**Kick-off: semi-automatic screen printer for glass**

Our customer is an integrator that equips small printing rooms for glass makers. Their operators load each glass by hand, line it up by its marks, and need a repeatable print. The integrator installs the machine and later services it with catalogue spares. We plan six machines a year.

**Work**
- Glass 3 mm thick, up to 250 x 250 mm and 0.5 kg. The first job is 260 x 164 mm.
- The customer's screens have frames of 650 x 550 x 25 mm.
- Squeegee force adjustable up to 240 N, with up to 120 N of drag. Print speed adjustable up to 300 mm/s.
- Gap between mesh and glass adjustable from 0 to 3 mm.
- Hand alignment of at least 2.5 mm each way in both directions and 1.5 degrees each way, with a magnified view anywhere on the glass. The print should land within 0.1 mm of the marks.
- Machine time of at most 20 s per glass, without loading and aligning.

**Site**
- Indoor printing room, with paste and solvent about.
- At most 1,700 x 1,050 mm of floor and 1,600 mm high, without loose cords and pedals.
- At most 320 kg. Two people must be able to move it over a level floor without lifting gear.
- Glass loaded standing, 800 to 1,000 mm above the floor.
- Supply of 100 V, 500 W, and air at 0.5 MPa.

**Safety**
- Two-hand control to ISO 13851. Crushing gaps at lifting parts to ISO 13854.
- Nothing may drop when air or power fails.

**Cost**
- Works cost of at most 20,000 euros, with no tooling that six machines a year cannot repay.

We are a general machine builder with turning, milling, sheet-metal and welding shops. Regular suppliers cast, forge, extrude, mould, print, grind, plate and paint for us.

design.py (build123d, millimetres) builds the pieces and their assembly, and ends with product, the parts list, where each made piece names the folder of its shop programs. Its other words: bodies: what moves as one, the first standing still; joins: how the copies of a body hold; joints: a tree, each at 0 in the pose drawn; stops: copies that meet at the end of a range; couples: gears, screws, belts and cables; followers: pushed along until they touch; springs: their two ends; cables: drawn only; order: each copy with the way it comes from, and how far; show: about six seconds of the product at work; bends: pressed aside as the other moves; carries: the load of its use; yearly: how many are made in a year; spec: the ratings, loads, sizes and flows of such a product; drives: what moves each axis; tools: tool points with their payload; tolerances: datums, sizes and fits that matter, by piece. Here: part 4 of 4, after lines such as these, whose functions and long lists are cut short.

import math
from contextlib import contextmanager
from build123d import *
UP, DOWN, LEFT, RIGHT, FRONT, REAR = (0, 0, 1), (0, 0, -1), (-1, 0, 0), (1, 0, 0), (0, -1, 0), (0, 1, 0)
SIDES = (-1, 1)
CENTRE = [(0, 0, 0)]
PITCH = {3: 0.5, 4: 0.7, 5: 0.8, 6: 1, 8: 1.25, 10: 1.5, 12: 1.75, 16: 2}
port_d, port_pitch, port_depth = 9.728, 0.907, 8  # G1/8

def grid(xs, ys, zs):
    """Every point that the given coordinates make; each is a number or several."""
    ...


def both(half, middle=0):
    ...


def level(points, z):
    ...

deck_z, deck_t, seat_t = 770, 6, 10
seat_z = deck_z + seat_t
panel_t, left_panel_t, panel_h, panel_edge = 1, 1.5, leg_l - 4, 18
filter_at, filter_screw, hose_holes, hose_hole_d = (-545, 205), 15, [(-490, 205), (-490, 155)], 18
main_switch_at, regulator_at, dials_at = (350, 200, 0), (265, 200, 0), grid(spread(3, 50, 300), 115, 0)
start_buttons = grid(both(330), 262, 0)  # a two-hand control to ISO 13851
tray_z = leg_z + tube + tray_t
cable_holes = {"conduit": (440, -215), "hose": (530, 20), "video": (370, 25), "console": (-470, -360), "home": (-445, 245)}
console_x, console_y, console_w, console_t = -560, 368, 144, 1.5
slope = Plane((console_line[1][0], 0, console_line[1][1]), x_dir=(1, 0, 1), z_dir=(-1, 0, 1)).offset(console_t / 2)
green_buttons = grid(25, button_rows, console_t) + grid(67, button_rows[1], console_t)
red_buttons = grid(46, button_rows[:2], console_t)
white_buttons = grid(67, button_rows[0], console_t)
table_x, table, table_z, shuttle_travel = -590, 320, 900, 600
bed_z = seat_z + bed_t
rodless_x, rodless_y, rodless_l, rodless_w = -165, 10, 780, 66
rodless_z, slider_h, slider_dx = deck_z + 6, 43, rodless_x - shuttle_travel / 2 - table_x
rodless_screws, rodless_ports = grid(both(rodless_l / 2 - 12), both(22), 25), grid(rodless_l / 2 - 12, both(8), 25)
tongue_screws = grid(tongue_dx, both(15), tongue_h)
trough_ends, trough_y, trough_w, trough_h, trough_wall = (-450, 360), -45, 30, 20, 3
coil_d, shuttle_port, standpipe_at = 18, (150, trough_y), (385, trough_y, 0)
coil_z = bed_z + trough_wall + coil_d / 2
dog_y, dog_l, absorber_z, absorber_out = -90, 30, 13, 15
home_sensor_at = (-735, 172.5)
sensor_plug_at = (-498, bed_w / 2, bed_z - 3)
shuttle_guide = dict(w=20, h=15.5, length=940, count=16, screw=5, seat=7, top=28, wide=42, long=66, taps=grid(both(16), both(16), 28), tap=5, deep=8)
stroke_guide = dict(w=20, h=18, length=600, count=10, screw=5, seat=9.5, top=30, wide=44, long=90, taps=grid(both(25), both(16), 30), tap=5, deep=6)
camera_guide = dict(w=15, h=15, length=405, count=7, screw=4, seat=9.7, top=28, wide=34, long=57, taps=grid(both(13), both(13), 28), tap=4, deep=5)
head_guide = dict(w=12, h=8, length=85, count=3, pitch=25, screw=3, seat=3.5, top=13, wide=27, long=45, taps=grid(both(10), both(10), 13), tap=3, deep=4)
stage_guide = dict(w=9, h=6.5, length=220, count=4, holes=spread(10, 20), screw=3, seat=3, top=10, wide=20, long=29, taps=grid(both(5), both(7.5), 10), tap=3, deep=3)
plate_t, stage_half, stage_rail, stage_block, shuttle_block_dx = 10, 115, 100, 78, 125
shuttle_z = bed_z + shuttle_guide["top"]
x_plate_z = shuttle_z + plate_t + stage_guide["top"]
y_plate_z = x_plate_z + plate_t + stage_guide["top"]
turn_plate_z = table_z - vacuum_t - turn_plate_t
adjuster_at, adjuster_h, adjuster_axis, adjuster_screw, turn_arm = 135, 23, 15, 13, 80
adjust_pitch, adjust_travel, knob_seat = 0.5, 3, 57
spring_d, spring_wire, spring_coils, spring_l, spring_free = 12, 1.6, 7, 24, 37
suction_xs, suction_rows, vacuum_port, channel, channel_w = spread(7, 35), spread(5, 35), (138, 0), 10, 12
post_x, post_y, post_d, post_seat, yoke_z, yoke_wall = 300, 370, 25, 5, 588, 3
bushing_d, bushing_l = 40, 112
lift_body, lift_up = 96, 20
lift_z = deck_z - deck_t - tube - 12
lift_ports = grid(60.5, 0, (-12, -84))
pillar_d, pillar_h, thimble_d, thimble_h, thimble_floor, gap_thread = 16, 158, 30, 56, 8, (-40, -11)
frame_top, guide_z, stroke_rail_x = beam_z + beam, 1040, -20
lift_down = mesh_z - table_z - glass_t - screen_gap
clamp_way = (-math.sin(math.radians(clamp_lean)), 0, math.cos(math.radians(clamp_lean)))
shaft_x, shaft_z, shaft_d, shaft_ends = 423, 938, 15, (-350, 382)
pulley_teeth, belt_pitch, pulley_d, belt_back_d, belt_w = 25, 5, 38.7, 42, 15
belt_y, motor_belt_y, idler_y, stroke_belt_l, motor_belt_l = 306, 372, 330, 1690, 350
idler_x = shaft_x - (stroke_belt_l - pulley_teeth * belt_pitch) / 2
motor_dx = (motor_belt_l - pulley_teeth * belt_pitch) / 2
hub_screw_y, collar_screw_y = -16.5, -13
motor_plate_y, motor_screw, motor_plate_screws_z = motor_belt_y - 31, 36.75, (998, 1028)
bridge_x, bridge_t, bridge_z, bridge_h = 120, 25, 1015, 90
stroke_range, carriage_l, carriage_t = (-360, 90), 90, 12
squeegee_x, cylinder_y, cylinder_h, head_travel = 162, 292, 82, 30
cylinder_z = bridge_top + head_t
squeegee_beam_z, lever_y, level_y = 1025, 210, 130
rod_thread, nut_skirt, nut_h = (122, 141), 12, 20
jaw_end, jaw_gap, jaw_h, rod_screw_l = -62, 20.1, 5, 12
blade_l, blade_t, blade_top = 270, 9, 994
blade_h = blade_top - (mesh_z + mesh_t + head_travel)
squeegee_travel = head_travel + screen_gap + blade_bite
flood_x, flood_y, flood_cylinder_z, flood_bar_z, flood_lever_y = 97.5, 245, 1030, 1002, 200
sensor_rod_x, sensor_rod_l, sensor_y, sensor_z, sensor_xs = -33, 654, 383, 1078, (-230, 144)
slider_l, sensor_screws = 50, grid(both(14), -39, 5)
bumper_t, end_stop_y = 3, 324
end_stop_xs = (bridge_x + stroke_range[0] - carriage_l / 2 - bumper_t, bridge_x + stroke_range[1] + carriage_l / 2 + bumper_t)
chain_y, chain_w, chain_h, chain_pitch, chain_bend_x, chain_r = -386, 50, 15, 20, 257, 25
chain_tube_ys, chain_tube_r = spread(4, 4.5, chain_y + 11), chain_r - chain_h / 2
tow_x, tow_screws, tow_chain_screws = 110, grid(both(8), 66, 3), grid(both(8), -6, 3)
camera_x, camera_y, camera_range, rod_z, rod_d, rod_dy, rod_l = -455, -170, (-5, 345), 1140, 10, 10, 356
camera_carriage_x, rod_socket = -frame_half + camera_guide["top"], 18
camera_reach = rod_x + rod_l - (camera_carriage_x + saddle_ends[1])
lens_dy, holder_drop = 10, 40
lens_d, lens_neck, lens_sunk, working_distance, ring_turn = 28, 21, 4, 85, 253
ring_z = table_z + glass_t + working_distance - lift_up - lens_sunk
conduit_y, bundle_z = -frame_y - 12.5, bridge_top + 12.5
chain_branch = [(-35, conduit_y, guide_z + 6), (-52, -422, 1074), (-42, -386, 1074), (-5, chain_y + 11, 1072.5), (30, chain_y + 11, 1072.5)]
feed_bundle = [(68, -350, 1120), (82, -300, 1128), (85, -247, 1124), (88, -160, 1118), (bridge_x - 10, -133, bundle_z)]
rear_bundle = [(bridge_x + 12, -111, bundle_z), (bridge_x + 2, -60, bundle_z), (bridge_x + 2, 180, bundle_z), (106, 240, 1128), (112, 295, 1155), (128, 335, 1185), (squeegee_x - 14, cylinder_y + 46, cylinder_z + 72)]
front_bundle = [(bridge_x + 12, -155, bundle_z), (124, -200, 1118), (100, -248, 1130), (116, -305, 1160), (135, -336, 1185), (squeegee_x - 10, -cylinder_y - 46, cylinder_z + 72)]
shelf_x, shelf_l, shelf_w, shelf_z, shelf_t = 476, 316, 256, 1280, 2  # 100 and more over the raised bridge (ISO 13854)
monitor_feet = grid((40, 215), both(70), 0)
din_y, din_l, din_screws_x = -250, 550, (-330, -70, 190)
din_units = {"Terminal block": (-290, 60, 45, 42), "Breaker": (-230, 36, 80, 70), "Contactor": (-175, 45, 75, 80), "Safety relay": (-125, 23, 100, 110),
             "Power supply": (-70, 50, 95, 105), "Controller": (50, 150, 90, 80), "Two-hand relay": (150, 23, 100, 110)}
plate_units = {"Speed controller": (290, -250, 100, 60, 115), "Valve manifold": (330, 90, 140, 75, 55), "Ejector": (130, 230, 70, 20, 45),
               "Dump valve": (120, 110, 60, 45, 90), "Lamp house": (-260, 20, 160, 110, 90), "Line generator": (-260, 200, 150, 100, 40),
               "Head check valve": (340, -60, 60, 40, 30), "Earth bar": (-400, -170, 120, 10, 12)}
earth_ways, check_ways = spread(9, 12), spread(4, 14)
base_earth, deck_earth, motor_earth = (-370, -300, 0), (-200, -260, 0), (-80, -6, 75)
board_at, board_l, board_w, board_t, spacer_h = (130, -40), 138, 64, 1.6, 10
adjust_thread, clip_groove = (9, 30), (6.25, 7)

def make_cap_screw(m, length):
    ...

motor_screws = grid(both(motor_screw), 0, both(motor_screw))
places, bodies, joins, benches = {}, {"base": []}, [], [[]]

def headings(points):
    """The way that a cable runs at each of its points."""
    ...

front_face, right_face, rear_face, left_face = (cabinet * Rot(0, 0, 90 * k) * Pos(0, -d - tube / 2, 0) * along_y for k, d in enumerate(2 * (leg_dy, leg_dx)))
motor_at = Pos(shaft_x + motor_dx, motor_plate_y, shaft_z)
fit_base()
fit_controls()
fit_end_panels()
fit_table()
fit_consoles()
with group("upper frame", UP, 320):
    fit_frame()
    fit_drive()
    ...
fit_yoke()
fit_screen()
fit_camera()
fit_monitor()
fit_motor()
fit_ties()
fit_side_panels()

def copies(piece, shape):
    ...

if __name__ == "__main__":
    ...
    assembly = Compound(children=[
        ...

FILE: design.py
        *copies("Screw M5x12", make_cap_screw(5, 12)),  # Screw M5x12
        *copies("Screw M5x16", make_cap_screw(5, 16)),  # Screw M5x16
        *copies("Screw M5x20", make_cap_screw(5, 20)),  # Screw M5x20
        *copies("Screw M5x25", make_cap_screw(5, 25)),  # Screw M5x25
        *copies("Screw M5x30", make_cap_screw(5, 30)),  # Screw M5x30
        *copies("Screw M5x40", make_cap_screw(5, 40)),  # Screw M5x40
        *copies("Screw M5x90", make_cap_screw(5, 90)),  # Screw M5x90
        *copies("Screw M6x12", make_cap_screw(6, 12)),  # Screw M6x12
        *copies("Screw M6x16", make_cap_screw(6, 16)),  # Screw M6x16
        *copies("Screw M6x20", make_cap_screw(6, 20)),  # Screw M6x20
        *copies("Screw M6x25", make_cap_screw(6, 25)),  # Screw M6x25
        *copies("Screw M6x30", make_cap_screw(6, 30)),  # Screw M6x30
        *copies("Screw M8x16", make_cap_screw(8, 16)),  # Screw M8x16
        *copies("Screw M8x20", make_cap_screw(8, 20)),  # Screw M8x20
        *copies("Screw M8x25", make_cap_screw(8, 25)),  # Screw M8x25
        *copies("Screw M8x110", make_cap_screw(8, 110)),  # Screw M8x110
        *copies("Screw M10x16", make_cap_screw(10, 16)),  # Screw M10x16
    ])



STEEL, SHEET, C45, SHAFT, STAINLESS = "mild steel S235", "steel DC01", "steel C45", "hardened shaft steel", "stainless steel 304"
ALUMINIUM, EXTRUSION, BRASS, ACETAL = "aluminium 6061-T6", "aluminium 6063-T6", "brass C360", "acetal (POM)"
CREAM, WHITE, BLACKENED, BLACK_ANODISED = "#e9e2d6 paint", "#f4f4f2 paint", "blackened steel", "black anodised"
SHUTTLE_GUIDE = "profile rail guide size 20 (SR20W), 940 long, two sealed blocks"
STROKE_GUIDE = "profile rail guide size 20 (HSR20LR), 600 long, one long sealed block"
CAMERA_GUIDE = "profile rail guide size 15 (HSR15R), 405 long, one block"
HEAD_GUIDE = "miniature profile rail guide size 12 (MGN12H), 85 long, one long block"
STAGE_GUIDE = "miniature profile rail guide size 9 (MGN9C), 220 long, two blocks"
CASTOR = "swivel castor 63 with M12 stem, 100 kg"
LIFT_CYLINDER = "compact air cylinder, bore 63, stroke 50, 0.5 MPa, with two pilot check valves and two reed switches"
SHUTTLE_CYLINDER = "rodless air cylinder, bore 25, stroke 620, 0.5 MPa, with two reed switches"
SQUEEGEE_CYLINDER = "double-rod air cylinder, bore 25, stroke 40, 0.5 MPa, with speed controllers"
FLOOD_CYLINDER = "free-mount air cylinder, bore 16, stroke 30, 0.5 MPa, with speed controllers"
MOTOR = "speed-control induction gear motor 100 V 90 W, 4.5 N m at 150 rpm after its 10:1 gearhead, with brake 0.5 N m and tachogenerator"
IDLER = "idler pulley 5M, 25 teeth, with ball bearings on a stud"
PILLOW_BLOCK = "pillow block ball bearing KP002, bore 15"
MONITOR = "nine-inch CRT video monitor 100 V 25 W, fused"
CHAIN = "cable chain 15 x 50, links of 20, radius 18, with end brackets"
SCREEN = "printing screen 650 x 550 x 25: welded and ground frame with polyester mesh, stretched to 20 N/cm, coated and exposed"


def made(material, finish, **words):
    return {"material": material, "finish": finish, **words}


def bought(name, finish, grams, material="steel C45", **words):
    return {"bought": name, "finish": finish, "material": material, "grams": grams, **words}


def male(d, z0, z1, pitch=None):
    return [{"male": True, "d": d, "pitch": pitch or PITCH[d], "from": [0, 0, z0], "to": [0, 0, z1]}]


def female(points, way, d, depth, pitch=None):
    return [{"male": False, "d": d, "pitch": pitch or PITCH[d], "from": list(p), "to": list(Vector(p) + Vector(way) * depth)} for p in points]


def block_threads(guide):
    return female(guide["taps"], DOWN, guide["tap"], guide["deep"])


pieces = {
    "Deck": made(STEEL, CREAM, threads=female([standpipe_at], DOWN, 10, deck_t, 1)),
    "Leg": made(STEEL, CREAM),
    "Long tube": made(STEEL, CREAM),
    "Cross tube": made(STEEL, CREAM),
    "End tube": made(STEEL, CREAM),
    "Tray tube": made(STEEL, CREAM),
    "Mullion": made(STEEL, CREAM),
    "Foot plate": made(STEEL, CREAM),
    "Cylinder plate": made(STEEL, CREAM),
    "Bushing pad": made(STEEL, CREAM),
    "Bed pad": made(STEEL, CREAM),
    "Gap pad": made(STEEL, CREAM, threads=female(CENTRE, UP, 12, seat_t, 1)),
    "Cylinder pad": made(STEEL, CREAM),
    "Front panel": made(SHEET, CREAM),
    "Small panel": made(SHEET, CREAM),
    "Rear panel": made(SHEET, CREAM),
    "Right panel": made(SHEET, CREAM),
    "Left panel": made(SHEET, CREAM),
    "Control plate": made("galvanised steel DX51D", "zinc steel"),
    "Valve board": made("FR4", "green plastic"),
    "Console": made(SHEET, CREAM),
    "Console cheek": made(SHEET, CREAM),
    "Console bar": made(SHEET, CREAM),
    "Blank plate": made(SHEET, WHITE),
    "Button plate": made(SHEET, WHITE),
    "Stand foot": made(STEEL, CREAM),
    "Stand post": made(STEEL, CREAM),
    "Shelf": made(SHEET, CREAM),
    "Bed": made(ALUMINIUM, CREAM),
    "Bed cheek": made(ALUMINIUM, CREAM),
    "Absorber block": made(ALUMINIUM, "aluminium", threads=female([(-10, 0, absorber_z)], RIGHT, 10, 20, 1)),
    "Shuttle dog": made(C45, BLACKENED),
    "Drive tongue": made(C45, BLACKENED),
    "Hose trough": made(EXTRUSION, BLACK_ANODISED),
    "Shuttle plate": made(ALUMINIUM, "aluminium"),
    "X plate": made(ALUMINIUM, "aluminium"),
    "Y plate": made(ALUMINIUM, "aluminium"),
    "Turn plate": made(ALUMINIUM, "aluminium"),
    "Vacuum plate": made(ALUMINIUM, "aluminium"),
    "Stage pivot": made(BRASS, "brass"),
    "Slide pad": made(ACETAL, "white plastic"),
    "Screw block": made(BRASS, "brass", threads=female([(-10, 0, adjuster_axis)], RIGHT, 8, 20, adjust_pitch)),
    "Spring block": made(ALUMINIUM, "aluminium"),
    "Stage spring": made("spring steel", "steel"),
    "Adjusting screw": made("alloy steel 42CrMo4", BLACKENED, threads=male(8, *adjust_thread, adjust_pitch)),
    "Stage knob": made(ACETAL, "black plastic"),
    "Long strip": made("PET", "#dcc8c0 plastic"),
    "Short strip": made("PET", "#dcc8c0 plastic"),
    "Lift post": made(SHAFT, "steel"),
    "Yoke arm": made(STEEL, CREAM),
    "Yoke beam": made(STEEL, CREAM),
    "Gap pillar": made(C45, BLACKENED),
    "Gap screw": made(C45, BLACKENED, threads=male(12, *gap_thread, 1)),
    "Front ledge": made(ALUMINIUM, CREAM),
    "Rear ledge": made(ALUMINIUM, CREAM),
    "Front beam": made(ALUMINIUM, CREAM),
    "Rear beam": made(ALUMINIUM, CREAM),
    "Left end plate": made(ALUMINIUM, BLACK_ANODISED),
    "Right end plate": made(ALUMINIUM, CREAM),
    "Front holder": made(ALUMINIUM, "nickel"),
    "Rear holder": made(ALUMINIUM, "nickel"),
    "Holder gusset": made(STEEL, "nickel"),
    "Screen stop": made(STEEL, "nickel"),
    "Clamp block": made(STEEL, BLACKENED, threads=female([Vector(clamp_way) * 85], clamp_way, 10, 30)),
    "Clamp shoe": made(ALUMINIUM, BLACK_ANODISED),
    "Cross shaft": made(C45, BLACKENED),
    "Bearing plate": made(ALUMINIUM, CREAM),
    "Pillow spacer": made(ALUMINIUM, "aluminium"),
    "Front pulley cover": made("PA12", "black plastic"),
    "Rear pulley cover": made("PA12", "black plastic"),
    "Front idler cover": made("PA12", "black plastic"),
    "Rear idler cover": made("PA12", "black plastic"),
    "Shaft sleeve": made(EXTRUSION, BLACK_ANODISED),
    "Idler bracket": made(ALUMINIUM, "aluminium"),
    "Motor plate": made(ALUMINIUM, CREAM),
    "Belt guard": made(SHEET, CREAM),
    "Guard end": made(SHEET, CREAM),
    "Belt arm": made(ALUMINIUM, CREAM),
    "Belt plate": made(STEEL, BLACKENED),
    "Belt clamp": made(ALUMINIUM, "aluminium"),
    "Bridge": made(ALUMINIUM, CREAM),
    "Bridge end": made(ALUMINIUM, CREAM),
    "Front head plate": made(ALUMINIUM, CREAM),
    "Rear head plate": made(ALUMINIUM, CREAM),
    "Depth knob": made(ALUMINIUM, "aluminium"),
    "Depth nut": made(C45, BLACKENED),
    "Guide plate": made(STEEL, BLACKENED),
    "Squeegee hanger": made(STEEL, BLACKENED),
    "Squeegee beam": made(STEEL, "nickel"),
    "Pivot fork": made(ALUMINIUM, "aluminium"),
    "Squeegee holder": made(ALUMINIUM, "aluminium"),
    "Squeegee": made("TPU", "#d9a441 plastic"),
    "Pressure strip": made(STAINLESS, "stainless steel"),
    "Flood bar": made(ALUMINIUM, CREAM),
    "Flood carrier": made(ALUMINIUM, "aluminium"),
    "Flood spreader": made(STAINLESS, "stainless steel"),
    "Tow plate": made(SHEET, CREAM),
    "Sensor rod": made(SHAFT, "chrome"),
    "Rod bracket": made(SHEET, CREAM),
    "Sensor slider": made(ALUMINIUM, BLACK_ANODISED),
    "Sensor dog": made(STEEL, "nickel"),
    "End stop": made(ALUMINIUM, "aluminium"),
    "Camera saddle": made(ALUMINIUM, BLACK_ANODISED),
    "Pinch cap": made(ALUMINIUM, BLACK_ANODISED),
    "Camera rod": made(SHAFT, "chrome"),
    "Tail block": made(ALUMINIUM, BLACK_ANODISED),
    "Nose block": made(ALUMINIUM, BLACK_ANODISED),
    "Camera holder": made(ALUMINIUM, BLACK_ANODISED),
    "Thrust pad": made("spring steel", BLACKENED),
    "Panel screw": {"bought": "ISO7380 M4x8", "finish": "nickel"},
    "Console screw": {"bought": "ISO7380 M3x6", "finish": "nickel"},
    "Set screw M4x8": {"bought": "ISO4026 M4x8"},
    "Set screw M5x6": {"bought": "ISO4026 M5x6"},
    "Set screw M6x10": {"bought": "ISO4026 M6x10"},
    "Frame bolt": {"bought": "ISO4017 M8x30", "finish": "zinc steel"},
    "Frame washer": {"bought": "ISO7089 M8", "finish": "zinc steel"},
    "Foot nut": {"bought": "ISO4032 M16"},
    "Gap nut": {"bought": "ISO4035 M12x1"},
    "Absorber nut": {"bought": "ISO4035 M10x1"},
    "Screw clip": {"bought": "DIN6799 5"},
    "Stop screw": {"bought": "ISO4762 M8x12"},
    "Pivot screw": bought("shoulder screw ISO 7379 8 x 40, M6", BLACKENED, 22, threads=male(6, -40, -51)),
    "Rod screw": bought("shoulder screw ISO 7379 8 x 12, M6", BLACKENED, 11, threads=male(6, -rod_screw_l, -rod_screw_l - 11)),
    "Trough screw": {"bought": "ISO10642 M3x10"},
    "Frame dowel": {"bought": "ISO2338 10x24"},
    "Shoe pin": {"bought": "ISO2338 5x90"},
    "Rod bush": bought("self-lubricating plastic sleeve bush 10 x 12 x 8", "dark grey plastic", 0.4, ACETAL),
    "Pivot nut": {"bought": "ISO7040 M6"},
    "Pivot washer": bought("wave spring washer 16.5 x 23, free height 3, 60 N at 1.5", "steel", 1, "spring steel"),
    "Table seal": bought("closed-cell EPDM sponge cord 3, joined to a ring", "black rubber", 2, "foam"),
    "Shoe magnet": {"bought": "MAGNET 6x3"},
    "Rivet nut": bought("knurled blind rivet nut M4, flush head, for a 6 hole", "zinc steel", 1.2, SHEET, threads=female(CENTRE, UP, 4, 9)),
    "Clinch nut M3": {"bought": "CLINCH M3"},
    "Clinch nut M4": {"bought": "CLINCH M4"},
    "Board spacer": {"bought": "STANDOFF M3x12"},
    "Sheet earth stud": {"bought": "STUD M4x10"},
    "Earth lug": bought("earth ring lug M4 with toothed lock washer", "brass", 1, BRASS),
    "Earth nut": {"bought": "ISO4032 M4"},
    "Clamp spindle": {"bought": "ROD M10x165"},
    "Bumper": {"bought": "FOOT 10x3"},
    "Key": bought("parallel key DIN 6885 A 5 x 5 x 20", "steel", 4),
    "Thumb screw": bought("knurled thumb screw M4 x 16", "chrome", 9, threads=male(4, 0, -16)),
    "Wing screw": bought("wing screw DIN 316 M4 x 16", "chrome", 5, threads=male(4, 0, -16)),
    "Lock screw": bought("knurled thumb screw M6 x 45", "chrome", 20, threads=male(6, 0, -45)),
    "Levelling screw": bought("knurled knob screw M6 x 40", "black plastic", 20, threads=male(6, 0, -40)),
    "Long lever": bought("ratchet clamp lever screw M6 x 30", "chrome", 35, threads=male(6, 0, -30)),
    "Short lever": bought("ratchet clamp lever screw M6 x 12", "chrome", 31, threads=male(6, 0, -12)),
    "Camera lever": bought("ratchet clamp lever screw M6 x 32", "black paint", 35, threads=male(6, 0, -32)),
    "Ball knob": bought("ball knob DIN 319, 36 across, M10", "black plastic", 32, "bakelite", threads=female([(0, 0, -16)], UP, 10, 15)),
    "Shuttle rail": bought(SHUTTLE_GUIDE, "steel", 1970),
    "Shuttle block": bought(SHUTTLE_GUIDE, "steel", 300, threads=block_threads(shuttle_guide)),
    "Stroke rail": bought(STROKE_GUIDE, "steel", 1380),
    "Stroke block": bought(STROKE_GUIDE, "steel", 400, threads=block_threads(stroke_guide)),
    "Camera rail": bought(CAMERA_GUIDE, BLACKENED, 600),
    "Camera block": bought(CAMERA_GUIDE, BLACKENED, 180, threads=block_threads(camera_guide)),
    "Head rail": bought(HEAD_GUIDE, "steel", 55),
    "Head block": bought(HEAD_GUIDE, "steel", 54, threads=block_threads(head_guide)),
    "Stage rail": bought(STAGE_GUIDE, "steel", 80),
    "Stage block": bought(STAGE_GUIDE, "steel", 14, threads=block_threads(stage_guide)),
    "Levelling foot": bought("levelling foot M16 x 100, 70 across", "zinc steel", 380, threads=male(16, 30, 130)),
    "Castor fork": bought(CASTOR, "zinc steel", 220, threads=male(12, 0, 11)),
    "Castor wheel": bought(CASTOR, "black plastic", 80, "PA6"),
    "Ball bushing": bought("flanged linear ball bushing LMF25LUU, 25 x 40 x 112", "steel", 540),
    "Lift cylinder": bought(LIFT_CYLINDER, "aluminium", 950, ALUMINIUM, threads=female(lift_ports, LEFT, port_d, port_depth, port_pitch)),
    "Lift piston": bought(LIFT_CYLINDER, "chrome", 350, threads=female([(0, 0, yoke_z - lift_z)], UP, 10, 15)),
    "Shuttle cylinder": bought(SHUTTLE_CYLINDER, BLACK_ANODISED, 1950, ALUMINIUM, threads=female(rodless_ports, DOWN, port_d, port_depth, port_pitch)),
    "Shuttle slider": bought(SHUTTLE_CYLINDER, BLACK_ANODISED, 250, ALUMINIUM, threads=female(level(tongue_screws, slider_h), DOWN, 5, 9)),
    "Shock absorber": bought("shock absorber M10 x 1 with stop sleeve, 3 J", BLACKENED, 25, threads=male(10, 0, 55, 1)),
    "Throttle valve": bought("meter-out air speed controller, elbow G1/8 for 6 mm tube, with locking needle", "nickel", 17, BRASS, threads=male(port_d, 0, -7, port_pitch)),
    "Vacuum elbow": bought("push-in elbow M5 for 4 mm tube", "nickel", 8, BRASS, threads=male(5, 0, 4)),
    "Standpipe": bought("extended bulkhead elbow M10 x 1 with push-in ends for 4 mm tube", "nickel", 40, BRASS, threads=male(10, 0, -12, 1)),
    "Squeegee cylinder": bought(SQUEEGEE_CYLINDER, "aluminium", 330, ALUMINIUM),
    "Squeegee piston": bought(SQUEEGEE_CYLINDER, "chrome", 210, threads=male(12, *rod_thread, 1) + female([(0, 0, squeegee_beam_z - cylinder_z)], UP, 6, 14)),
    "Flood cylinder": bought(FLOOD_CYLINDER, "#4b5368 paint", 85, ALUMINIUM),
    "Flood piston": bought(FLOOD_CYLINDER, "chrome", 28, threads=female([(0, 0, flood_bar_z + 20 - flood_cylinder_z)], UP, 4, 12)),
    "Gear motor": bought(MOTOR, "grey paint", 5200, ALUMINIUM, threads=female(motor_screws, FRONT, 6, 16)),
    "Motor shaft": bought(MOTOR, "steel", 115),
    "Pulley": bought("timing pulley 5M, 25 teeth, 15 wide, keyed bore 15", "aluminium", 75, ALUMINIUM, threads=female([(0, hub_screw_y, -14)], UP, 5, 6.5)),
    "Idler": bought(IDLER, "aluminium", 70, ALUMINIUM),
    "Idler stud": bought(IDLER, "steel", 45, threads=female([(0, idler_y - 10 - belt_y, 0)], FRONT, 6, 14)),
    "Stroke belt": bought("open-ended timing belt 5M, 15 wide, 1690 long, steel-corded polyurethane", "black rubber", 100, "rubber"),
    "Motor belt": bought("timing belt 350-5M, 15 wide", "black rubber", 22, "rubber"),
    "Pillow block": bought(PILLOW_BLOCK, "zinc steel", 90, "zinc"),
    "Pillow ring": bought(PILLOW_BLOCK, "steel", 50, threads=female([(0, collar_screw_y, -13)], UP, 4, 5.5)),
    "Chain lower run": bought(CHAIN, "black plastic", 80, "PA6"),
    "Chain upper run": bought(CHAIN, "black plastic", 65, "PA6", threads=female([(tow_x + x, y, 2 * chain_r) for x, y, _ in tow_chain_screws], DOWN, 4, 9)),
    "Cable tie": bought("cable tie on a self-adhesive mount", "white plastic", 2, "PA6"),
    "Small cable tie": bought("short cable tie on a self-adhesive mount", "white plastic", 1.5, "PA6"),
    "Bundle tie": bought("cable tie 3 x 100", "white plastic", 0.2, "PA6"),

    "Air tee": bought("push-in branch block for 4 mm tubes, on a self-adhesive mount", "white plastic", 25, "PBT-GF30"),
    "Grommet": bought("snap-in grommet for a 32 mm hole", "black rubber", 4, "rubber"),
    "Hose grommet": bought("snap-in grommet for an 18 mm hole", "black rubber", 1, "rubber"),
    "Gland": bought("cable gland M16 x 1.5 with strain relief", "black plastic", 8, "PA6", threads=male(16, 0, -8, 1.5)),
    "Gland nut": bought("gland lock nut M16 x 1.5", "black plastic", 2, "PA6", threads=female(CENTRE, UP, 16, 5, 1.5)),
    "Stroke sensor": bought("flat inductive proximity sensor 24 V, 4 mm", "aluminium", 30, "PBT-GF30"),
    "Limit sensor": bought("small convergent photoelectric sensor 24 V, 25 mm", "black plastic", 12, "PBT-GF30"),
    "Home sensor": bought("small inductive proximity sensor 24 V, 5 mm", "black plastic", 12, "PBT-GF30"),
    "Sensor plug": bought("keyed three-pole plug and socket 24 V 2 A, on a self-adhesive mount", "#d8cf94 plastic", 5, "PA6"),
    "Lens": bought("C-mount macro lens, 85 mm working distance", "black paint", 260, ALUMINIUM, threads=male(25.4, lens_neck, lens_neck + 4, 0.794)),
    "Camera": bought("CCD video camera 12 V 2 W, C mount", "black paint", 130, ALUMINIUM, threads=female(CENTRE, UP, 25.4, 6, 0.794)),
    "Ring light": bought("fibre-optic ring guide with clamp collar, bore 28", "white paint", 170, ALUMINIUM),
    "Monitor": bought(MONITOR, "#ecebee paint", 3600, SHEET, threads=female(monitor_feet, UP, 4, 10)),
    "Picture tube": bought(MONITOR, "#4a6f9c plastic", 2200, "glass"),
    "Green button": bought("push button 18 x 24, 16 mm, green, 24 V 1 A", "#5fc4a0 plastic", 9, "PC", threads=male(16, 0, -12, 1)),
    "Red button": bought("push button 18 x 24, 16 mm, red, 24 V 1 A", "#d8302c plastic", 9, "PC", threads=male(16, 0, -12, 1)),
    "White button": bought("push button 18 x 24, 16 mm, white, 24 V 1 A", "white plastic", 9, "PC", threads=male(16, 0, -12, 1)),
    "Emergency stop button": bought("emergency stop button 22 mm, 40 mushroom, 2 NC, 24 V 3 A", "#d8302c plastic", 55, "PC", threads=male(22, 0, -14, 1)),
    "Start button": bought("shrouded push button 22 mm, green, 1 NO and 1 NC, 24 V 3 A", "#5fc4a0 plastic", 50, "PC", threads=male(22, 0, -14, 1)),
    "Button nut": bought("ring nut M16 x 1", "black plastic", 1, "PA6", threads=female(CENTRE, UP, 16, 4, 1)),
    "Main switch": bought("lockable two-pole main switch 100 V 16 A, 22 mm fixing", "red plastic", 70, "PA6 V0", threads=male(22, 0, -14, 1)),
    "Dial": bought("panel potentiometer 22 mm with knob, 10 kohm", "black plastic", 30, "PC", threads=male(22, 0, -14, 1)),
    "Regulator nut": bought("ring nut M39 x 1.5", "black plastic", 5, "PA6", threads=female(CENTRE, UP, 39, 6, 1.5)),
    "Ring nut": bought("ring nut M22 x 1", "black plastic", 2, "PA6", threads=female(CENTRE, UP, 22, 5, 1)),
    "Filter regulator": bought("air filter regulator 1/4 inch with gauge, 1 MPa", "dark grey paint", 300, ALUMINIUM, threads=female(grid(0, both(filter_screw), 0), UP, 4, 12)),
    "Foot switch": bought("foot switch 24 V 3 A", "black plastic", 250, "ABS"),
    "Mains plug": bought("earthed mains plug JIS C 8303, 125 V 15 A", "grey plastic", 35, "PVC"),
    "Screen frame": bought(SCREEN, "aluminium", 2140, EXTRUSION),
    "Mesh": bought(SCREEN, "#292840 plastic", 40, "fabric"),
    "Masking tape": bought("masking tape 32 wide", "#b39880 plastic", 2, "PET"),
    "DIN rail": bought("DIN rail TH 35 x 7.5, 550 long", "zinc steel", 180, SHEET),
    "Terminal block": bought("terminal block 250 V 15 A with earth terminal, DIN rail clip", "grey plastic", 90, "PA6 V0"),
    "Breaker": bought("two-pole circuit breaker 100 V 6 A, DIN rail clip", "white plastic", 220, "PA6 V0"),
    "Contactor": bought("contactor 100 V 9 A, coil 24 V, DIN rail clip", "grey plastic", 350, "PA6 V0"),
    "Safety relay": bought("two-channel safety relay 24 V with manual reset, DIN rail clip", "yellow plastic", 200, "PA6 V0"),
    "Two-hand relay": bought("two-hand control relay 24 V, ISO 13851 type IIIC, DIN rail clip", "yellow plastic", 200, "PA6 V0"),
    "Power supply": bought("power supply 100 V to 24 V 2.5 A, fused, DIN rail clip", "grey plastic", 330, "PC V0"),
    "Controller": bought("programmable controller 24 V, 24 inputs, 16 outputs, DIN rail clip", "dark grey plastic", 650, "PC V0"),
    "Speed controller": bought("speed controller 100 V 3 A with brake output", "dark grey plastic", 450, "PC V0"),
    "Valve manifold": bought("manifold of five solenoid valves 24 V 1 W (two 5/3 with two coils each, two 5/2, one 3/2) with pressure switch", "aluminium", 850, ALUMINIUM),
    "Ejector": bought("vacuum ejector with vacuum switch 24 V", "grey plastic", 110, "PBT-GF30"),
    "Dump valve": bought("soft-start and dump valve 24 V 2 W, 1/4 inch, with silencer", "aluminium", 320, ALUMINIUM),
    "Head check valve": bought("block of two pilot check valves for 4 mm tube", "aluminium", 160, ALUMINIUM),
    "Squeegee regulator": bought("panel air regulator 0.02 to 0.4 MPa with backflow, gauge in its knob", "dark grey paint", 310, ALUMINIUM, threads=male(39, 0, 10, 1.5)),
    "Lamp house": bought("cold light source for a fibre guide, 100 V, fused", "black paint", 1800, SHEET),
    "Line generator": bought("video cross-line generator 100 V with camera supply", "grey paint", 700, SHEET),
    "Earth stud": bought("earth stud M5 with ring lugs, toothed lock washer and nuts", "brass", 7, BRASS, threads=male(5, 0, -6)),
    "Earth bar": bought("earth bar with nine screw terminals", "brass", 120, BRASS),
    **{name: {"bought": name.replace("Screw", "ISO4762"), "finish": "steel"} for name in places if name.startswith("Screw M")},
}
for name, piece in pieces.items():
    if "bought" not in piece:
        piece["folder"] = name.lower().replace(" ", "_")


def cable(d, finish, *runs):
    """A cable or hose through points; a body's name stands before the points that it carries."""
    on, points = [], []
    for item in runs:
        if isinstance(item, str):
            body = item
        else:
            on.append(body)
            points.append(Vector(item))
    return {"d": d, "finish": finish, "through": [[b, list(p), [round(v, 3) for v in w]] for b, p, w in zip(on, points, headings(points))]}


def lead(name, dx=0, dy=0, rise=25):
    """Two points: a terminal or port on top of a unit in the base, and the way up from it."""
    if name == "Valve board":
        x, y, height = *board_at, spacer_h + board_t
    elif name in din_units:
        x, y, height = din_units[name][0], din_y, din_units[name][3]
    else:
        x, y, _, _, height = plate_units[name]
    return [(x + dx, y + dy, tray_z + height), (x + dx, y + dy, tray_z + max(height + rise, 125))]


def link(d, finish, start, end):
    """An arch from one unit in the base to another."""
    (x0, y0, z0), (x1, y1, z1) = start[1], end[1]
    return cable(d, finish, "base", *start, ((x0 + x1) / 2, (y0 + y1) / 2, max(z0, z1) + min(math.hypot(x1 - x0, y1 - y0) / 2, 90)), *end[::-1])


def behind(at, depth, dx=0):
    """Two points: a terminal or port behind the left panel, and the way in from it."""
    return [(left_face * Pos(at) * Pos(dx, 0, left_panel_t - d)).position for d in (depth, depth + 25)]


def lug(place):
    """Two points: an earth lug, and the way from it."""
    return [(place * Pos(x, 0, z)).position for x, z in ((4.5, 1), (20, 20))]


def port(place):
    """Two points: a throttle valve's tube socket, and the way from it."""
    return [(place * Pos(x, 0, 13)).position for x in (22, 50)]


def riser(hole, dx=0, dy=0, top=12):
    """Two points: up through a grommet in the deck."""
    x, y = cable_holes[hole]
    return [(x + dx, y + dy, 500), (x + dx, y + dy, deck_z + top)]


def coil(x0, x1, turns):
    """A lead wound loosely along the top of the sensor rod."""
    return [(x0 + (x1 - x0) * k / (4 * turns), sensor_y + 16 * math.cos(k * math.pi / 2 + math.pi), sensor_z + 24 + 16 * math.sin(k * math.pi / 2 + math.pi)) for k in range(4 * turns + 1)]


def hose_coil():
    """Four turns of the air hose on the deck, round the conduit; the lowest is the widest."""
    return [(430 - (105 + 70 * (k / 30) ** 3) * math.sin(k * math.pi / 4), -178 + 118 * math.cos(k * math.pi / 4), deck_z + 52 - 1.4 * k) for k in range(31)]


def slide(name, on, moves, at, axis, travel, **words):
    return {"name": name, "type": "slide", "on": on, "moves": moves, "at": at, "axis": axis, "range": list(travel), **words}


def hinge(name, on, at, axis):
    return {"name": name, "type": "hinge", "on": on, "moves": name, "at": at, "axis": axis}


def stop(joint, at, *between):
    return {"joint": joint, "at": at, "between": list(between)}


BLACK, GREY, BLUE, GREEN = "black rubber", "#7d8aa6 plastic", "#3b78c4 plastic", "green plastic"
earth_leads = [lead("Earth bar", x) for x in earth_ways]
elbows = [(place * Pos(18, 0, -9)).position for place in places["Vacuum elbow"]]
adjust_turns = 360 * adjust_travel / adjust_pitch
camera_top = rod_z - holder_drop + lens_neck + 60
x_axis_z, y_axis_z, turn_axis_z = shuttle_z + plate_t + adjuster_axis, x_plate_z + plate_t + adjuster_axis, turn_plate_z - adjuster_h + adjuster_axis
chain_low_z, chain_high_z = both(chain_tube_r, frame_top + chain_r)
sensor_gap = sensor_xs[1] - sensor_xs[0] - slider_l
sensor_ends = [sensor_rod_x + s * (sensor_rod_l - slider_l) / 2 - x for s, x in zip(SIDES, sensor_xs)]

product = {
    "name": "Gantry screen printer for glass substrates",
    "yearly": 6,
    "pieces": pieces,
    "bodies": bodies,
    "joins": joins,
    # Gap screws, depth nuts, screen clamps, levers and the blade's pivot are drawn locked as set, buttons and castors as fixed
    # The stops can be set: the lift's from -27 to -17 for a gap of 0 to 10 (its cylinder has 50), the squeegee's by 3 either way.
    "joints": [
        slide("shuttle", "base", "shuttle", (table_x, 0, bed_z + 10), RIGHT, (0, shuttle_travel)),
        slide("align x", "shuttle", "x slide", (table_x, 0, x_plate_z), RIGHT, both(adjust_travel)),
        slide("align y", "x slide", "y slide", (table_x, 0, y_plate_z), FRONT, both(adjust_travel)),
        {"name": "align turn", "type": "hinge", "on": "y slide", "moves": "table", "at": (table_x, 0, y_plate_z + 5), "axis": UP, "range": [-2.1, 2.2]},
        *[{"name": name, "type": "screw", "on": on, "moves": name, "at": at, "axis": axis, "pitch": adjust_pitch, "range": list(both(adjust_turns))}
          for name, on, at, axis in (("x knob", "shuttle", (table_x - adjuster_at, 0, x_axis_z), RIGHT), ("y knob", "x slide", (table_x, adjuster_at, y_axis_z), FRONT),
                                     ("turn knob", "table", (table_x - adjuster_at, turn_arm, turn_axis_z), RIGHT))],
        slide("lift", "base", "upper frame", (0, 0, seat_z + 8 - bushing_l / 2), UP, (-lift_down, lift_up)),
        slide("stroke", "upper frame", "bridge", (bridge_x, 0, guide_z), RIGHT, stroke_range),
        hinge("cross shaft", "upper frame", (shaft_x, 0, shaft_z), REAR),
        hinge("motor shaft", "upper frame", (shaft_x + motor_dx, motor_plate_y - 16, shaft_z), REAR),
        hinge("front idler", "upper frame", (idler_x, -belt_y, shaft_z), REAR),
        hinge("rear idler", "upper frame", (idler_x, belt_y, shaft_z), REAR),
        slide("squeegee", "bridge", "squeegee", (squeegee_x, 0, cylinder_z), UP, (-squeegee_travel, 0)),
        slide("flood", "bridge", "flood bar", (flood_x, 0, flood_cylinder_z), UP, (-head_travel, 0)),
        slide("camera cross", "upper frame", "saddle", (camera_carriage_x - 15, camera_y, guide_z), REAR, camera_range, holds_by=["Lock screw-1", "Left end plate-1"]),
        slide("camera reach", "saddle", "camera", (camera_carriage_x, camera_y, rod_z), LEFT, (0, camera_reach), holds_by=["Pinch cap-1", "Camera rod-1"]),
        slide("left sensor", "upper frame", "left sensor", (sensor_xs[0], sensor_y, sensor_z), RIGHT, (sensor_ends[0], sensor_gap), holds_by=["Short lever-1", "Sensor rod-1"]),
        slide("right sensor", "upper frame", "right sensor", (sensor_xs[1], sensor_y, sensor_z), RIGHT, (-sensor_gap, sensor_ends[1]), holds_by=["Short lever-2", "Sensor rod-1"]),
    ],
    "stops": [
        stop("shuttle", 0, "Shuttle dog-1", "Shock absorber-1"), stop("shuttle", shuttle_travel, "Shuttle dog-1", "Shock absorber-2"),
        *[stop(name, s * adjust_turns, f"{'Adjusting screw' if s > 0 else 'Screw clip'}-{k + 1}", f"Screw block-{k + 1}") for k, name in enumerate(("x knob", "y knob", "turn knob")) for s in SIDES],
        stop("lift", -lift_down, "Gap pillar-1", "Gap screw-1"), stop("lift", lift_up, "Lift piston-1", "Lift cylinder-1"),
        stop("stroke", stroke_range[0], "Bridge end-2", "Bumper-1"), stop("stroke", stroke_range[1], "Bridge end-2", "Bumper-2"),
        stop("squeegee", -squeegee_travel, "Depth nut-1", "Squeegee cylinder-1"), stop("squeegee", 0, "Squeegee piston-1", "Squeegee cylinder-1"),
        stop("flood", -head_travel, "Flood piston-1", "Flood cylinder-1"), stop("flood", 0, "Flood piston-1", "Flood cylinder-1"),
        stop("camera cross", camera_range[0], "Camera block-1", "Stop screw-1"), stop("camera cross", camera_range[1], "Camera block-1", "Stop screw-2"),
        stop("camera reach", 0, "Nose block-1", "Camera saddle-1"), stop("camera reach", camera_reach, "Tail block-1", "Camera saddle-1"),
        stop("left sensor", sensor_ends[0], "Sensor slider-1", "Rod bracket-1"), stop("left sensor", sensor_gap, "Sensor slider-1", "Sensor slider-2"),
        stop("right sensor", -sensor_gap, "Sensor slider-2", "Sensor slider-1"), stop("right sensor", sensor_ends[1], "Sensor slider-2", "Rod bracket-2"),
    ],
    "couples": [
        {"follows": "cross shaft", "drive": "stroke", "ratio": 360 / (pulley_teeth * belt_pitch), "between": ["Pulley-1", "Belt clamp-1"], "belt": "Stroke belt-1"},
        {"follows": "motor shaft", "drive": "cross shaft", "ratio": 1, "between": ["Pulley-4", "Pulley-3"], "belt": "Motor belt-1"},
        {"follows": "front idler", "drive": "cross shaft", "ratio": 1, "between": ["Idler-1", "Pulley-1"], "belt": "Stroke belt-1"},
        {"follows": "rear idler", "drive": "cross shaft", "ratio": 1, "between": ["Idler-2", "Pulley-2"], "belt": "Stroke belt-2"},
    ],
    "followers": [
        {"joint": "align x", "between": ["Thrust pad-1", "Adjusting screw-1"], "toward": -1},
        {"joint": "align y", "between": ["Thrust pad-2", "Adjusting screw-2"], "toward": -1},
        {"joint": "align turn", "between": ["Adjusting screw-3", "Thrust pad-3"], "toward": -1},
    ],
    "bends": [["Mesh-1", "Squeegee-1"]],
    "springs": [
        {"copy": "Stage spring-1", "from": ["shuttle", (table_x + stage_half + spring_l, 0, x_axis_z)], "to": ["x slide", (table_x + stage_half, 0, x_axis_z)]},
        {"copy": "Stage spring-2", "from": ["x slide", (table_x, -stage_half - spring_l, y_axis_z)], "to": ["y slide", (table_x, -stage_half, y_axis_z)]},
        {"copy": "Stage spring-3", "from": ["table", (table_x - stage_half - spring_l, -turn_arm, turn_axis_z)], "to": ["y slide", (table_x - stage_half, -turn_arm, turn_axis_z)]},
    ],
    # Cylinders at 0.5 MPa, the squeegee's at its regulator's 0.4; the stroke has 4.5 N m after the gearhead, on pulleys of 39.8 pitch diameter.
    # Meter-out throttles at every cylinder's ports set the speeds. The brakes of lift, squeegee and flood are their pilot check valves.
    # Squeegee and flood have two cylinders each, rated together and named by one
    "drives": [
        {"joint": "shuttle", "by": ["Shuttle cylinder-1", "Shuttle slider-1"], "rated": 150, "peak": 245, "speed": 200},
        {"joint": "lift", "by": ["Lift cylinder-1", "Lift piston-1"], "rated": 1300, "peak": 1400, "speed": 17, "brake": True},
        {"joint": "stroke", "by": ["Gear motor-1", "Motor shaft-1"], "rated": 220, "peak": 300, "speed": 300, "brake": True},
        {"joint": "squeegee", "by": ["Squeegee cylinder-1", "Squeegee piston-1"], "rated": 240, "peak": 300, "speed": 100, "brake": True},
        {"joint": "flood", "by": ["Flood cylinder-1", "Flood piston-1"], "rated": 100, "peak": 150, "speed": 100, "brake": True},
    ],
    # The table carries a glass of 260 x 164 x 3 against its strips; they are taped on anew for other sizes, up to 250 x 250 x 3. The squeegee
    # pushes the paste; the stroke sensors are set so that it lands and lifts on the glass.
    "tools": [{"on": "Vacuum plate-1", "at": (table_x, 0, table_z), "payload_kg": 0.5},
              {"on": "Squeegee-1", "at": (squeegee_x, 0, blade_top - blade_h), "payload_kg": 0.1}],
    # Mains, 100 V 5 A: plug, terminal block, main switch, 6 A breaker; then the 24 V supply, lamp house, line generator and monitor,
    #   and through the contactor the speed controller, whose cable feeds the gear motor (2 A), its brake and its tachogenerator.
    # Earth: from the terminal block to the earth bar, and from a terminal each to the control plate, the deck, the motor plate and the five panels.
    # 24 V 2.5 A: controller, safety relay and sensors; through the safety relay the dump valve, the two-hand relay, and the valve board (1 A fuse) with its seven solenoids.
    # The mushroom opens both channels of the safety relay, which drops the contactor and the dump valve; the white button resets it.
    # The two start buttons work the two-hand relay. Its contacts feed the contactor's coil and the four solenoids of lift and shuttle, so letting go
    #   of either brakes the motor and centres both 5/3 valves: the shuttle's shuts its ports, the lift's vents them, which closes its pilot checks.
    #   A reset moves neither. The console's buttons only choose what is to run, and the shuttle runs only with the frame up.
    # Controller inputs: buttons by the console cable; foot switch by its cord; stroke and limit sensors by the sensor cable;
    #   the shuttle's home sensor and the reed switches of lift and shuttle by their own leads; vacuum and pressure switches in the ejector and the manifold.
    # Air: hose, filter regulator, dump valve, manifold; from there lift, shuttle, ejector, and by four tubes in conduit and chain the squeegee
    #   and flood cylinders. All four pass the head check valve: it shuts the two raising lines, so that both blades stay up without air,
    #   and the two lowering lines pilot it open. The squeegee's lowering line then goes through its regulator.
    #   The cores of a cable and the tubes of a bundle are drawn as one
    # The conduit also carries the camera's lead from the line generator and the light guide from the lamp house.
    "cables": [
        # mains cord, foot switch, earth and console
        cable(7, GREY, "base", (-1380, 830, 10), (-1345, 830, 10), (-1250, 838, 4), (-1090, 775, 4), (-930, 717, 4), (-780, 680, 4), (-700, 620, 4), (-680, 480, 30), (-610, 330, 192), (-500, 330, 192), (-400, 60, 320), *lead("Terminal block", -20)[::-1]),
        cable(6, BLACK, "base", *lead("Terminal block", 10), (-400, -330, 520), *behind(main_switch_at, 55, 5)[::-1]),
        cable(6, BLACK, "base", *lead("Breaker", -8, 15), (-390, -315, 520), *behind(main_switch_at, 55, -5)[::-1]),
        cable(6, BLACK, "base", (-751, -412, 14), (-715, -435, 10), (-660, -420, 40), (-610, -330, 192), (-500, -330, 192), (-250, -340, 330), *lead("Controller", -60, -20)[::-1]),
        link(3, GREEN, lead("Terminal block", -25, -6), earth_leads[8]),
        link(3, GREEN, earth_leads[5], [lug(places["Earth lug"][0])[0], (base_earth[0] + 25, base_earth[1], tray_z + 60)]),
        cable(3, GREEN, "base", *earth_leads[6], *[(*deck_earth[:2], z) for z in (500, deck_z - deck_t - 14)]),
        *[cable(3, GREEN, "base", *start, (place * Pos(0, 0, 90)).position + Vector(0, 0, 110), *lug(place)[::-1]) for start, place in zip(earth_leads, places["Earth lug"][1:])],
        cable(3, GREEN, "base", *earth_leads[7], (0, -200, 420), *riser("hose", -6, 8), (500, 10, 880), "upper frame", (495, 10, 1000), (500, 170, 1015), *[(motor_at * Pos(motor_earth) * Pos(0, y, 0)).position for y in (-30, -14)]),
        cable(9, BLACK, "base", *lead("Controller", -40, -20), *riser("console")),
        *[cable(2, finish, "base", riser("console", dy=dy)[1], *[(Pos(console_x, -console_y, deck_z) * slope.location * Pos(x, y + dy, z - depth)).position for depth in (28, 22)])
          for x, y, z in green_buttons + red_buttons + white_buttons for dy, finish in zip(both(4), (BLUE, BLACK))],
        cable(5, BLACK, "base", *lead("Safety relay", 0, -25), *riser("console", 4, -8), (-457, -392, deck_z + 60)),
        *[cable(5, BLACK, "base", *lead("Two-hand relay", 0, -25 * s), (-390, -300 * s, 480), *behind(at, 40)[::-1]) for s, at in zip(SIDES, start_buttons)],
        # links between the units in the base
        link(5, BLACK, lead("Breaker", 0, -15), lead("Contactor", 0, -15)),
        link(5, BLACK, lead("Breaker", 10), lead("Power supply", -15)),
        link(5, BLACK, lead("Breaker", 10, 20), lead("Lamp house", 40, -30)),
        link(5, BLACK, lead("Breaker", -10), lead("Line generator", -50)),
        link(5, BLACK, lead("Contactor", 10, 15), lead("Speed controller", -30)),
        link(4, BLUE, lead("Safety relay"), lead("Two-hand relay", -5, -12)),
        link(4, BLUE, lead("Two-hand relay", 5, -12), lead("Contactor", -10)),
        link(4, BLUE, lead("Two-hand relay", 0, 12), lead("Valve board", 46, -22)),
        link(4, BLUE, lead("Two-hand relay"), lead("Controller", 40, -20)),
        link(4, BLUE, lead("Power supply", 0, 25), lead("Safety relay", 0, 25)),
        link(4, BLUE, lead("Power supply", 10), lead("Controller", -55)),
        link(4, BLUE, lead("Safety relay", 0, 12), lead("Valve board", -50, -22)),
        link(5, BLUE, lead("Controller", 20, 20), lead("Valve board", 8, -22)),
        link(4, BLUE, lead("Controller", 60), lead("Speed controller", -10)),
        link(6, BLUE, lead("Valve board", 8, 22), lead("Valve manifold", -58, -25)),
        link(4, BLUE, lead("Controller", 0, 20), lead("Ejector", -25)),
        link(4, BLUE, lead("Controller", 40, 20), lead("Valve manifold", -35, -25)),
        link(6, GREY, lead("Valve manifold", -58, 20), lead("Ejector", 20)),
        link(4, BLUE, lead("Safety relay", 0, -12), lead("Dump valve", 0, -12)),
        link(8, GREY, lead("Dump valve", 20), lead("Valve manifold", 58)),
        *[link(4, GREY, lead("Valve manifold", x, y), lead("Head check valve", way, 10)) for (x, y, _), way in zip(grid((-12, 35), (25, 0), 0), check_ways)],
        # settings on the left panel: stroke speed, the two cross lines, squeegee force
        *[cable(4, BLACK, "base", *start, (-400, -270, 470), *behind(at, 33)[::-1]) for at, start in zip(dials_at, (lead("Line generator", -20), lead("Line generator"), lead("Speed controller", 10)))],
        cable(4, GREY, "base", *lead("Head check valve", check_ways[0], -10), (-380, -250, 480), *behind(regulator_at, 50, -12)[::-1]),
        # lift and shuttle: hoses and reed switches
        *[cable(6, GREY, "base", *lead("Valve manifold", -35, y), (200, 130 + y, 490), (90, 120 + y, valve.position.Z - 40), *port(valve)[::-1]) for y, valve in zip((20, 0), places["Throttle valve"])],
        cable(4, BLACK, "base", *lead("Controller", -20, 20), (10, -150, 560), (0, -70, lift_z - 50), (0, -38.5, lift_z - 50)),
        *[cable(6, GREY, "base", *lead("Valve manifold", 12, y), *riser("video", -5, y / 4), (335, 18 + y / 2, deck_z + 44), *port(valve)[::-1]) for y, valve in zip((-16, 16), places["Throttle valve"][2:])],
        cable(4, BLACK, "base", *lead("Controller", 60, 20), *riser("video", 1, -9, 4), (340, -5, deck_z + 30), *grid((270, rodless_x + rodless_l / 2), -18, bed_z + 3)),
        cable(5, BLACK, "base", *lead("Controller", -30), (-300, 120, 400), *riser("home", top=4), (-422, 238, 800), (-430, 214, 798), *[Vector(sensor_plug_at) + (x, 6, 0) for x in (40, 18)]),
        cable(4, BLACK, "base", *[Vector(sensor_plug_at) + (x, 6, 0) for x in (-18, -25)], (-560, 202, 799), (-700, 201, 798), (-722, 208, 800), (home_sensor_at[0], home_sensor_at[1] + 25, bed_z + 5)),
        # vacuum to the table: the coiled tube stretches in its trough from 165 to 765, and is drawn as thick as its coils
        cable(4, BLACK, "base", *lead("Ejector"), *[(*standpipe_at[:2], z) for z in (520, deck_z - 20)]),
        cable(coil_d, BLACK, "base", (standpipe_at[0] - 18, trough_y, coil_z), "shuttle", (elbows[0].X + 24, trough_y, coil_z)),
        cable(4, BLACK, "shuttle", (elbows[0].X + 24, trough_y, coil_z), elbows[0] + (4, 0, 0), elbows[0]),
        cable(4, BLACK, "shuttle", elbows[1], elbows[1] + (2, 0, 0), (elbows[1] + elbows[2]) / 2 + (28, 0, 0), "table", elbows[2] + (8, 0, 0), elbows[2]),
        # motor, sensors and monitor
        cable(9, BLACK, "base", *lead("Speed controller", 30), *riser("hose", 6, 0), (560, -20, 860), "upper frame", (shaft_x + motor_dx, 0, shaft_z), (shaft_x + motor_dx, motor_plate_y - 211, shaft_z)),
        cable(5, BLACK, "base", *lead("Controller", 70, -20), *riser("hose", 0, 9), (600, 80, 860), "upper frame", (590, 200, 1020), (440, 300, 1085), (385, 313, 1078), (340, end_stop_y, 1030), (end_stop_xs[1] + 25, end_stop_y, 1030)),
        cable(6, GREY, "base", *lead("Breaker", 10, -20), (200, -290, 400), *riser("conduit", 7, -7, 6), *level([(480, -255), (540, -300), (595, -362), (628, -270), (628, -40)], deck_z + 3.5), (610, 10, 900), (520, 20, shelf_z - 10), (480, 20, shelf_z + 35), (446, 20, shelf_z + 35)),
        cable(6, BLACK, "base", *lead("Line generator", 50), (150, 120, 420), *riser("video", 6, 3), (430, 0, 850), (490, -10, 1000), (490, -10, shelf_z + 20), (470, -10, shelf_z + 80), (446, -10, shelf_z + 80)),
        cable(4, BLACK, "upper frame", (end_stop_xs[0] - 25, end_stop_y, 1030), (-325, end_stop_y, 1030), (-348, 348, 1062), (-350, 385, 1100), (-328, 408, 1102), (-304, 388, 1094), (-322, 362, 1092), (-342, 380, 1090),
              *coil(-325, -280, 2)[2:], "left sensor", (-272, 354, 1083), (sensor_xs[0] - 24, 354, 1083)),
        cable(4, BLACK, "upper frame", (end_stop_xs[1] + 25, end_stop_y + 4, 1030), (290, end_stop_y + 4, 1030), (292, 348, 1066), *coil(280, 205, 4), "right sensor", (190, 354, 1083), (sensor_xs[1] + 24, 354, 1083)),
        cable(4, BLACK, "upper frame", (end_stop_xs[0] - 25, end_stop_y + 4, 1028), (-335, 332, 1032), (-338, 350, 1018), (-300, 357, 1008), (280, 357, 1008), (308, 350, 1018), (305, 334, 1032), (end_stop_xs[1] + 25, end_stop_y + 6, 1028)),
        # conduit along the front beam, then 900 long in a free arch to the camera, whose farthest place is 780 from the last tie; and the light guide
        cable(18, BLACK, "base", (400, -190, 400), *riser("conduit", -2.5, 2.5), (462, -252, 855), (495, -271, 900), "upper frame", (531, -301, 950), (530, -377, 992), (465, -428, 1028), (380, conduit_y, guide_z), (-305, conduit_y, guide_z),
              (-362, -430, 1062), (-360, -442, 1125), (-321, -466, 1205), (-291, -468, 1295), (-278, -428, 1362), (-285, -363, 1394),
              "saddle", (-312, -296, 1398), (-350, -226, 1382), "camera", (-388, -168, 1342), (-425, -152, 1285), *grid(camera_x, camera_y + lens_dy, (camera_top + 25, camera_top))),
        cable(5, BLACK, "base", *lead("Line generator", 20), (100, -20, 380), (400, -190, 400)),
        cable(6, BLACK, "base", *lead("Lamp house", 60), (100, -110, 370), (400, -190, 400)),
        cable(4, GREY, "base", *behind(regulator_at, 50, 12), (-370, -270, 470), (400, -190, 400)),
        *[cable(4, GREY, "base", *lead("Head check valve", way, -10), (400, -190, 400)) for way in check_ways[1:]],
        cable(9, BLACK, "camera", (-447, -158, 1236), (-485, -172, 1160), (-503, -222, 1065), (-511, -258, 1000), (-490, -262, ring_z + 12), (-480.7, -244.2, ring_z + 10)),
        # branch to the chain, its four tubes side by side in the chain, and the hoses on the bridge
        cable(10, BLACK, "upper frame", *chain_branch),
        *[cable(4, BLACK, "upper frame", chain_branch[-1], *grid((70, chain_bend_x - 30), y, chain_low_z)) for y in chain_tube_ys],
        *[cable(4, BLACK, "bridge", *grid((chain_bend_x - 30, chain_bend_x), y, chain_low_z), (chain_bend_x + chain_tube_r, y, frame_top + chain_r),
                *grid((chain_bend_x, 90), y, chain_high_z), *feed_bundle[:2]) for y in chain_tube_ys],
        cable(14, BLACK, "bridge", *feed_bundle),
        cable(14, BLACK, "bridge", *rear_bundle),
        cable(10, BLACK, "bridge", *front_bundle),
        *[cable(6, BLACK, "bridge", (106, s * 250, 1130), (122, s * 320, 1132), (squeegee_x - 12 - 2 * s, s * (cylinder_y + 46), cylinder_z + 14)) for s in SIDES],
        *[cable(4, BLACK, "bridge", (118, s * 205, 1120), (x + 4, s * 228, 1128), (x, s * flood_y, 1117), (x, s * flood_y, flood_cylinder_z + 74)) for s in SIDES for x in both(5, flood_x)],
        # air supply
        cable(7, "#c8503c plastic", "base", (690, -162, 790), (635, -147, 798)),
        cable(10, GREY, "base", (635, -147, 798), (565, -122, 816), (500, -80, 824), *hose_coil(), (575, -110, 785), (545, -30, 805), *riser("hose", -6, -2)[::-1], (100, -300, 440), (-330, -300, 470), (-445, -390, 592), (-445, -445, 592), (-470, -462, 615), (-480, -462, 630)),
        cable(8, GREY, "base", (-480, -462, 650), (-455, -462, 648), (-445, -442, 642), (-445, -400, 642), (-390, -260, 520), (0, -150, 430), *lead("Dump valve", -20)[::-1]),
    ],
    "order": benches[0],  # each stage spring is held back while its plate goes in
    "show": [
        {"move": {"lift": lift_up, "stroke": -30, "left sensor": 42, "right sensor": -26, "camera reach": 190, "camera cross": 100, "x knob": 360, "y knob": -360, "turn knob": 360}, "seconds": 1.2},
        {"move": {"shuttle": shuttle_travel}, "seconds": 3},
        {"move": {"lift": -lift_down}, "seconds": 2.8},
        {"move": {"squeegee": -squeegee_travel}, "seconds": 0.4},
        {"move": {"stroke": -280}, "seconds": 1.2},
        {"move": {"squeegee": 0, "lift": lift_up, "flood": -head_travel}, "seconds": 2.8},
        {"move": {"stroke": -30, "shuttle": 0}, "seconds": 3},
        {"move": {"flood": 0, "stroke": 0, "lift": 0, "left sensor": 0, "right sensor": 0, "camera reach": 0, "camera cross": 0, "x knob": 0, "y knob": 0, "turn knob": 0}, "seconds": 1.2},
    ],
    "tolerances": {"together": [[f"{end} end plate", f"{side} {bar}"] for end in ("Left", "Right") for side in ("Front", "Rear") for bar in ("beam", "ledge")]},
    "carries": [{"on": ["Vacuum plate-1"], "newtons": 245}],
    "spec": {"grams": 260000, "volts": 100, "watts": 500, "loads": [{"on": "Squeegee holder-1", "newtons": 240, "way": UP}, {"on": "Squeegee holder-1", "newtons": 120, "way": RIGHT}],
             "flows": [{"of": "air", "bar": 0.6, "in": (table_x, 0, table_z - 1), "out": (table_x + vacuum_port[0] + 16, vacuum_port[1], turn_plate_z - 9), "bore": 0.8}]},
}
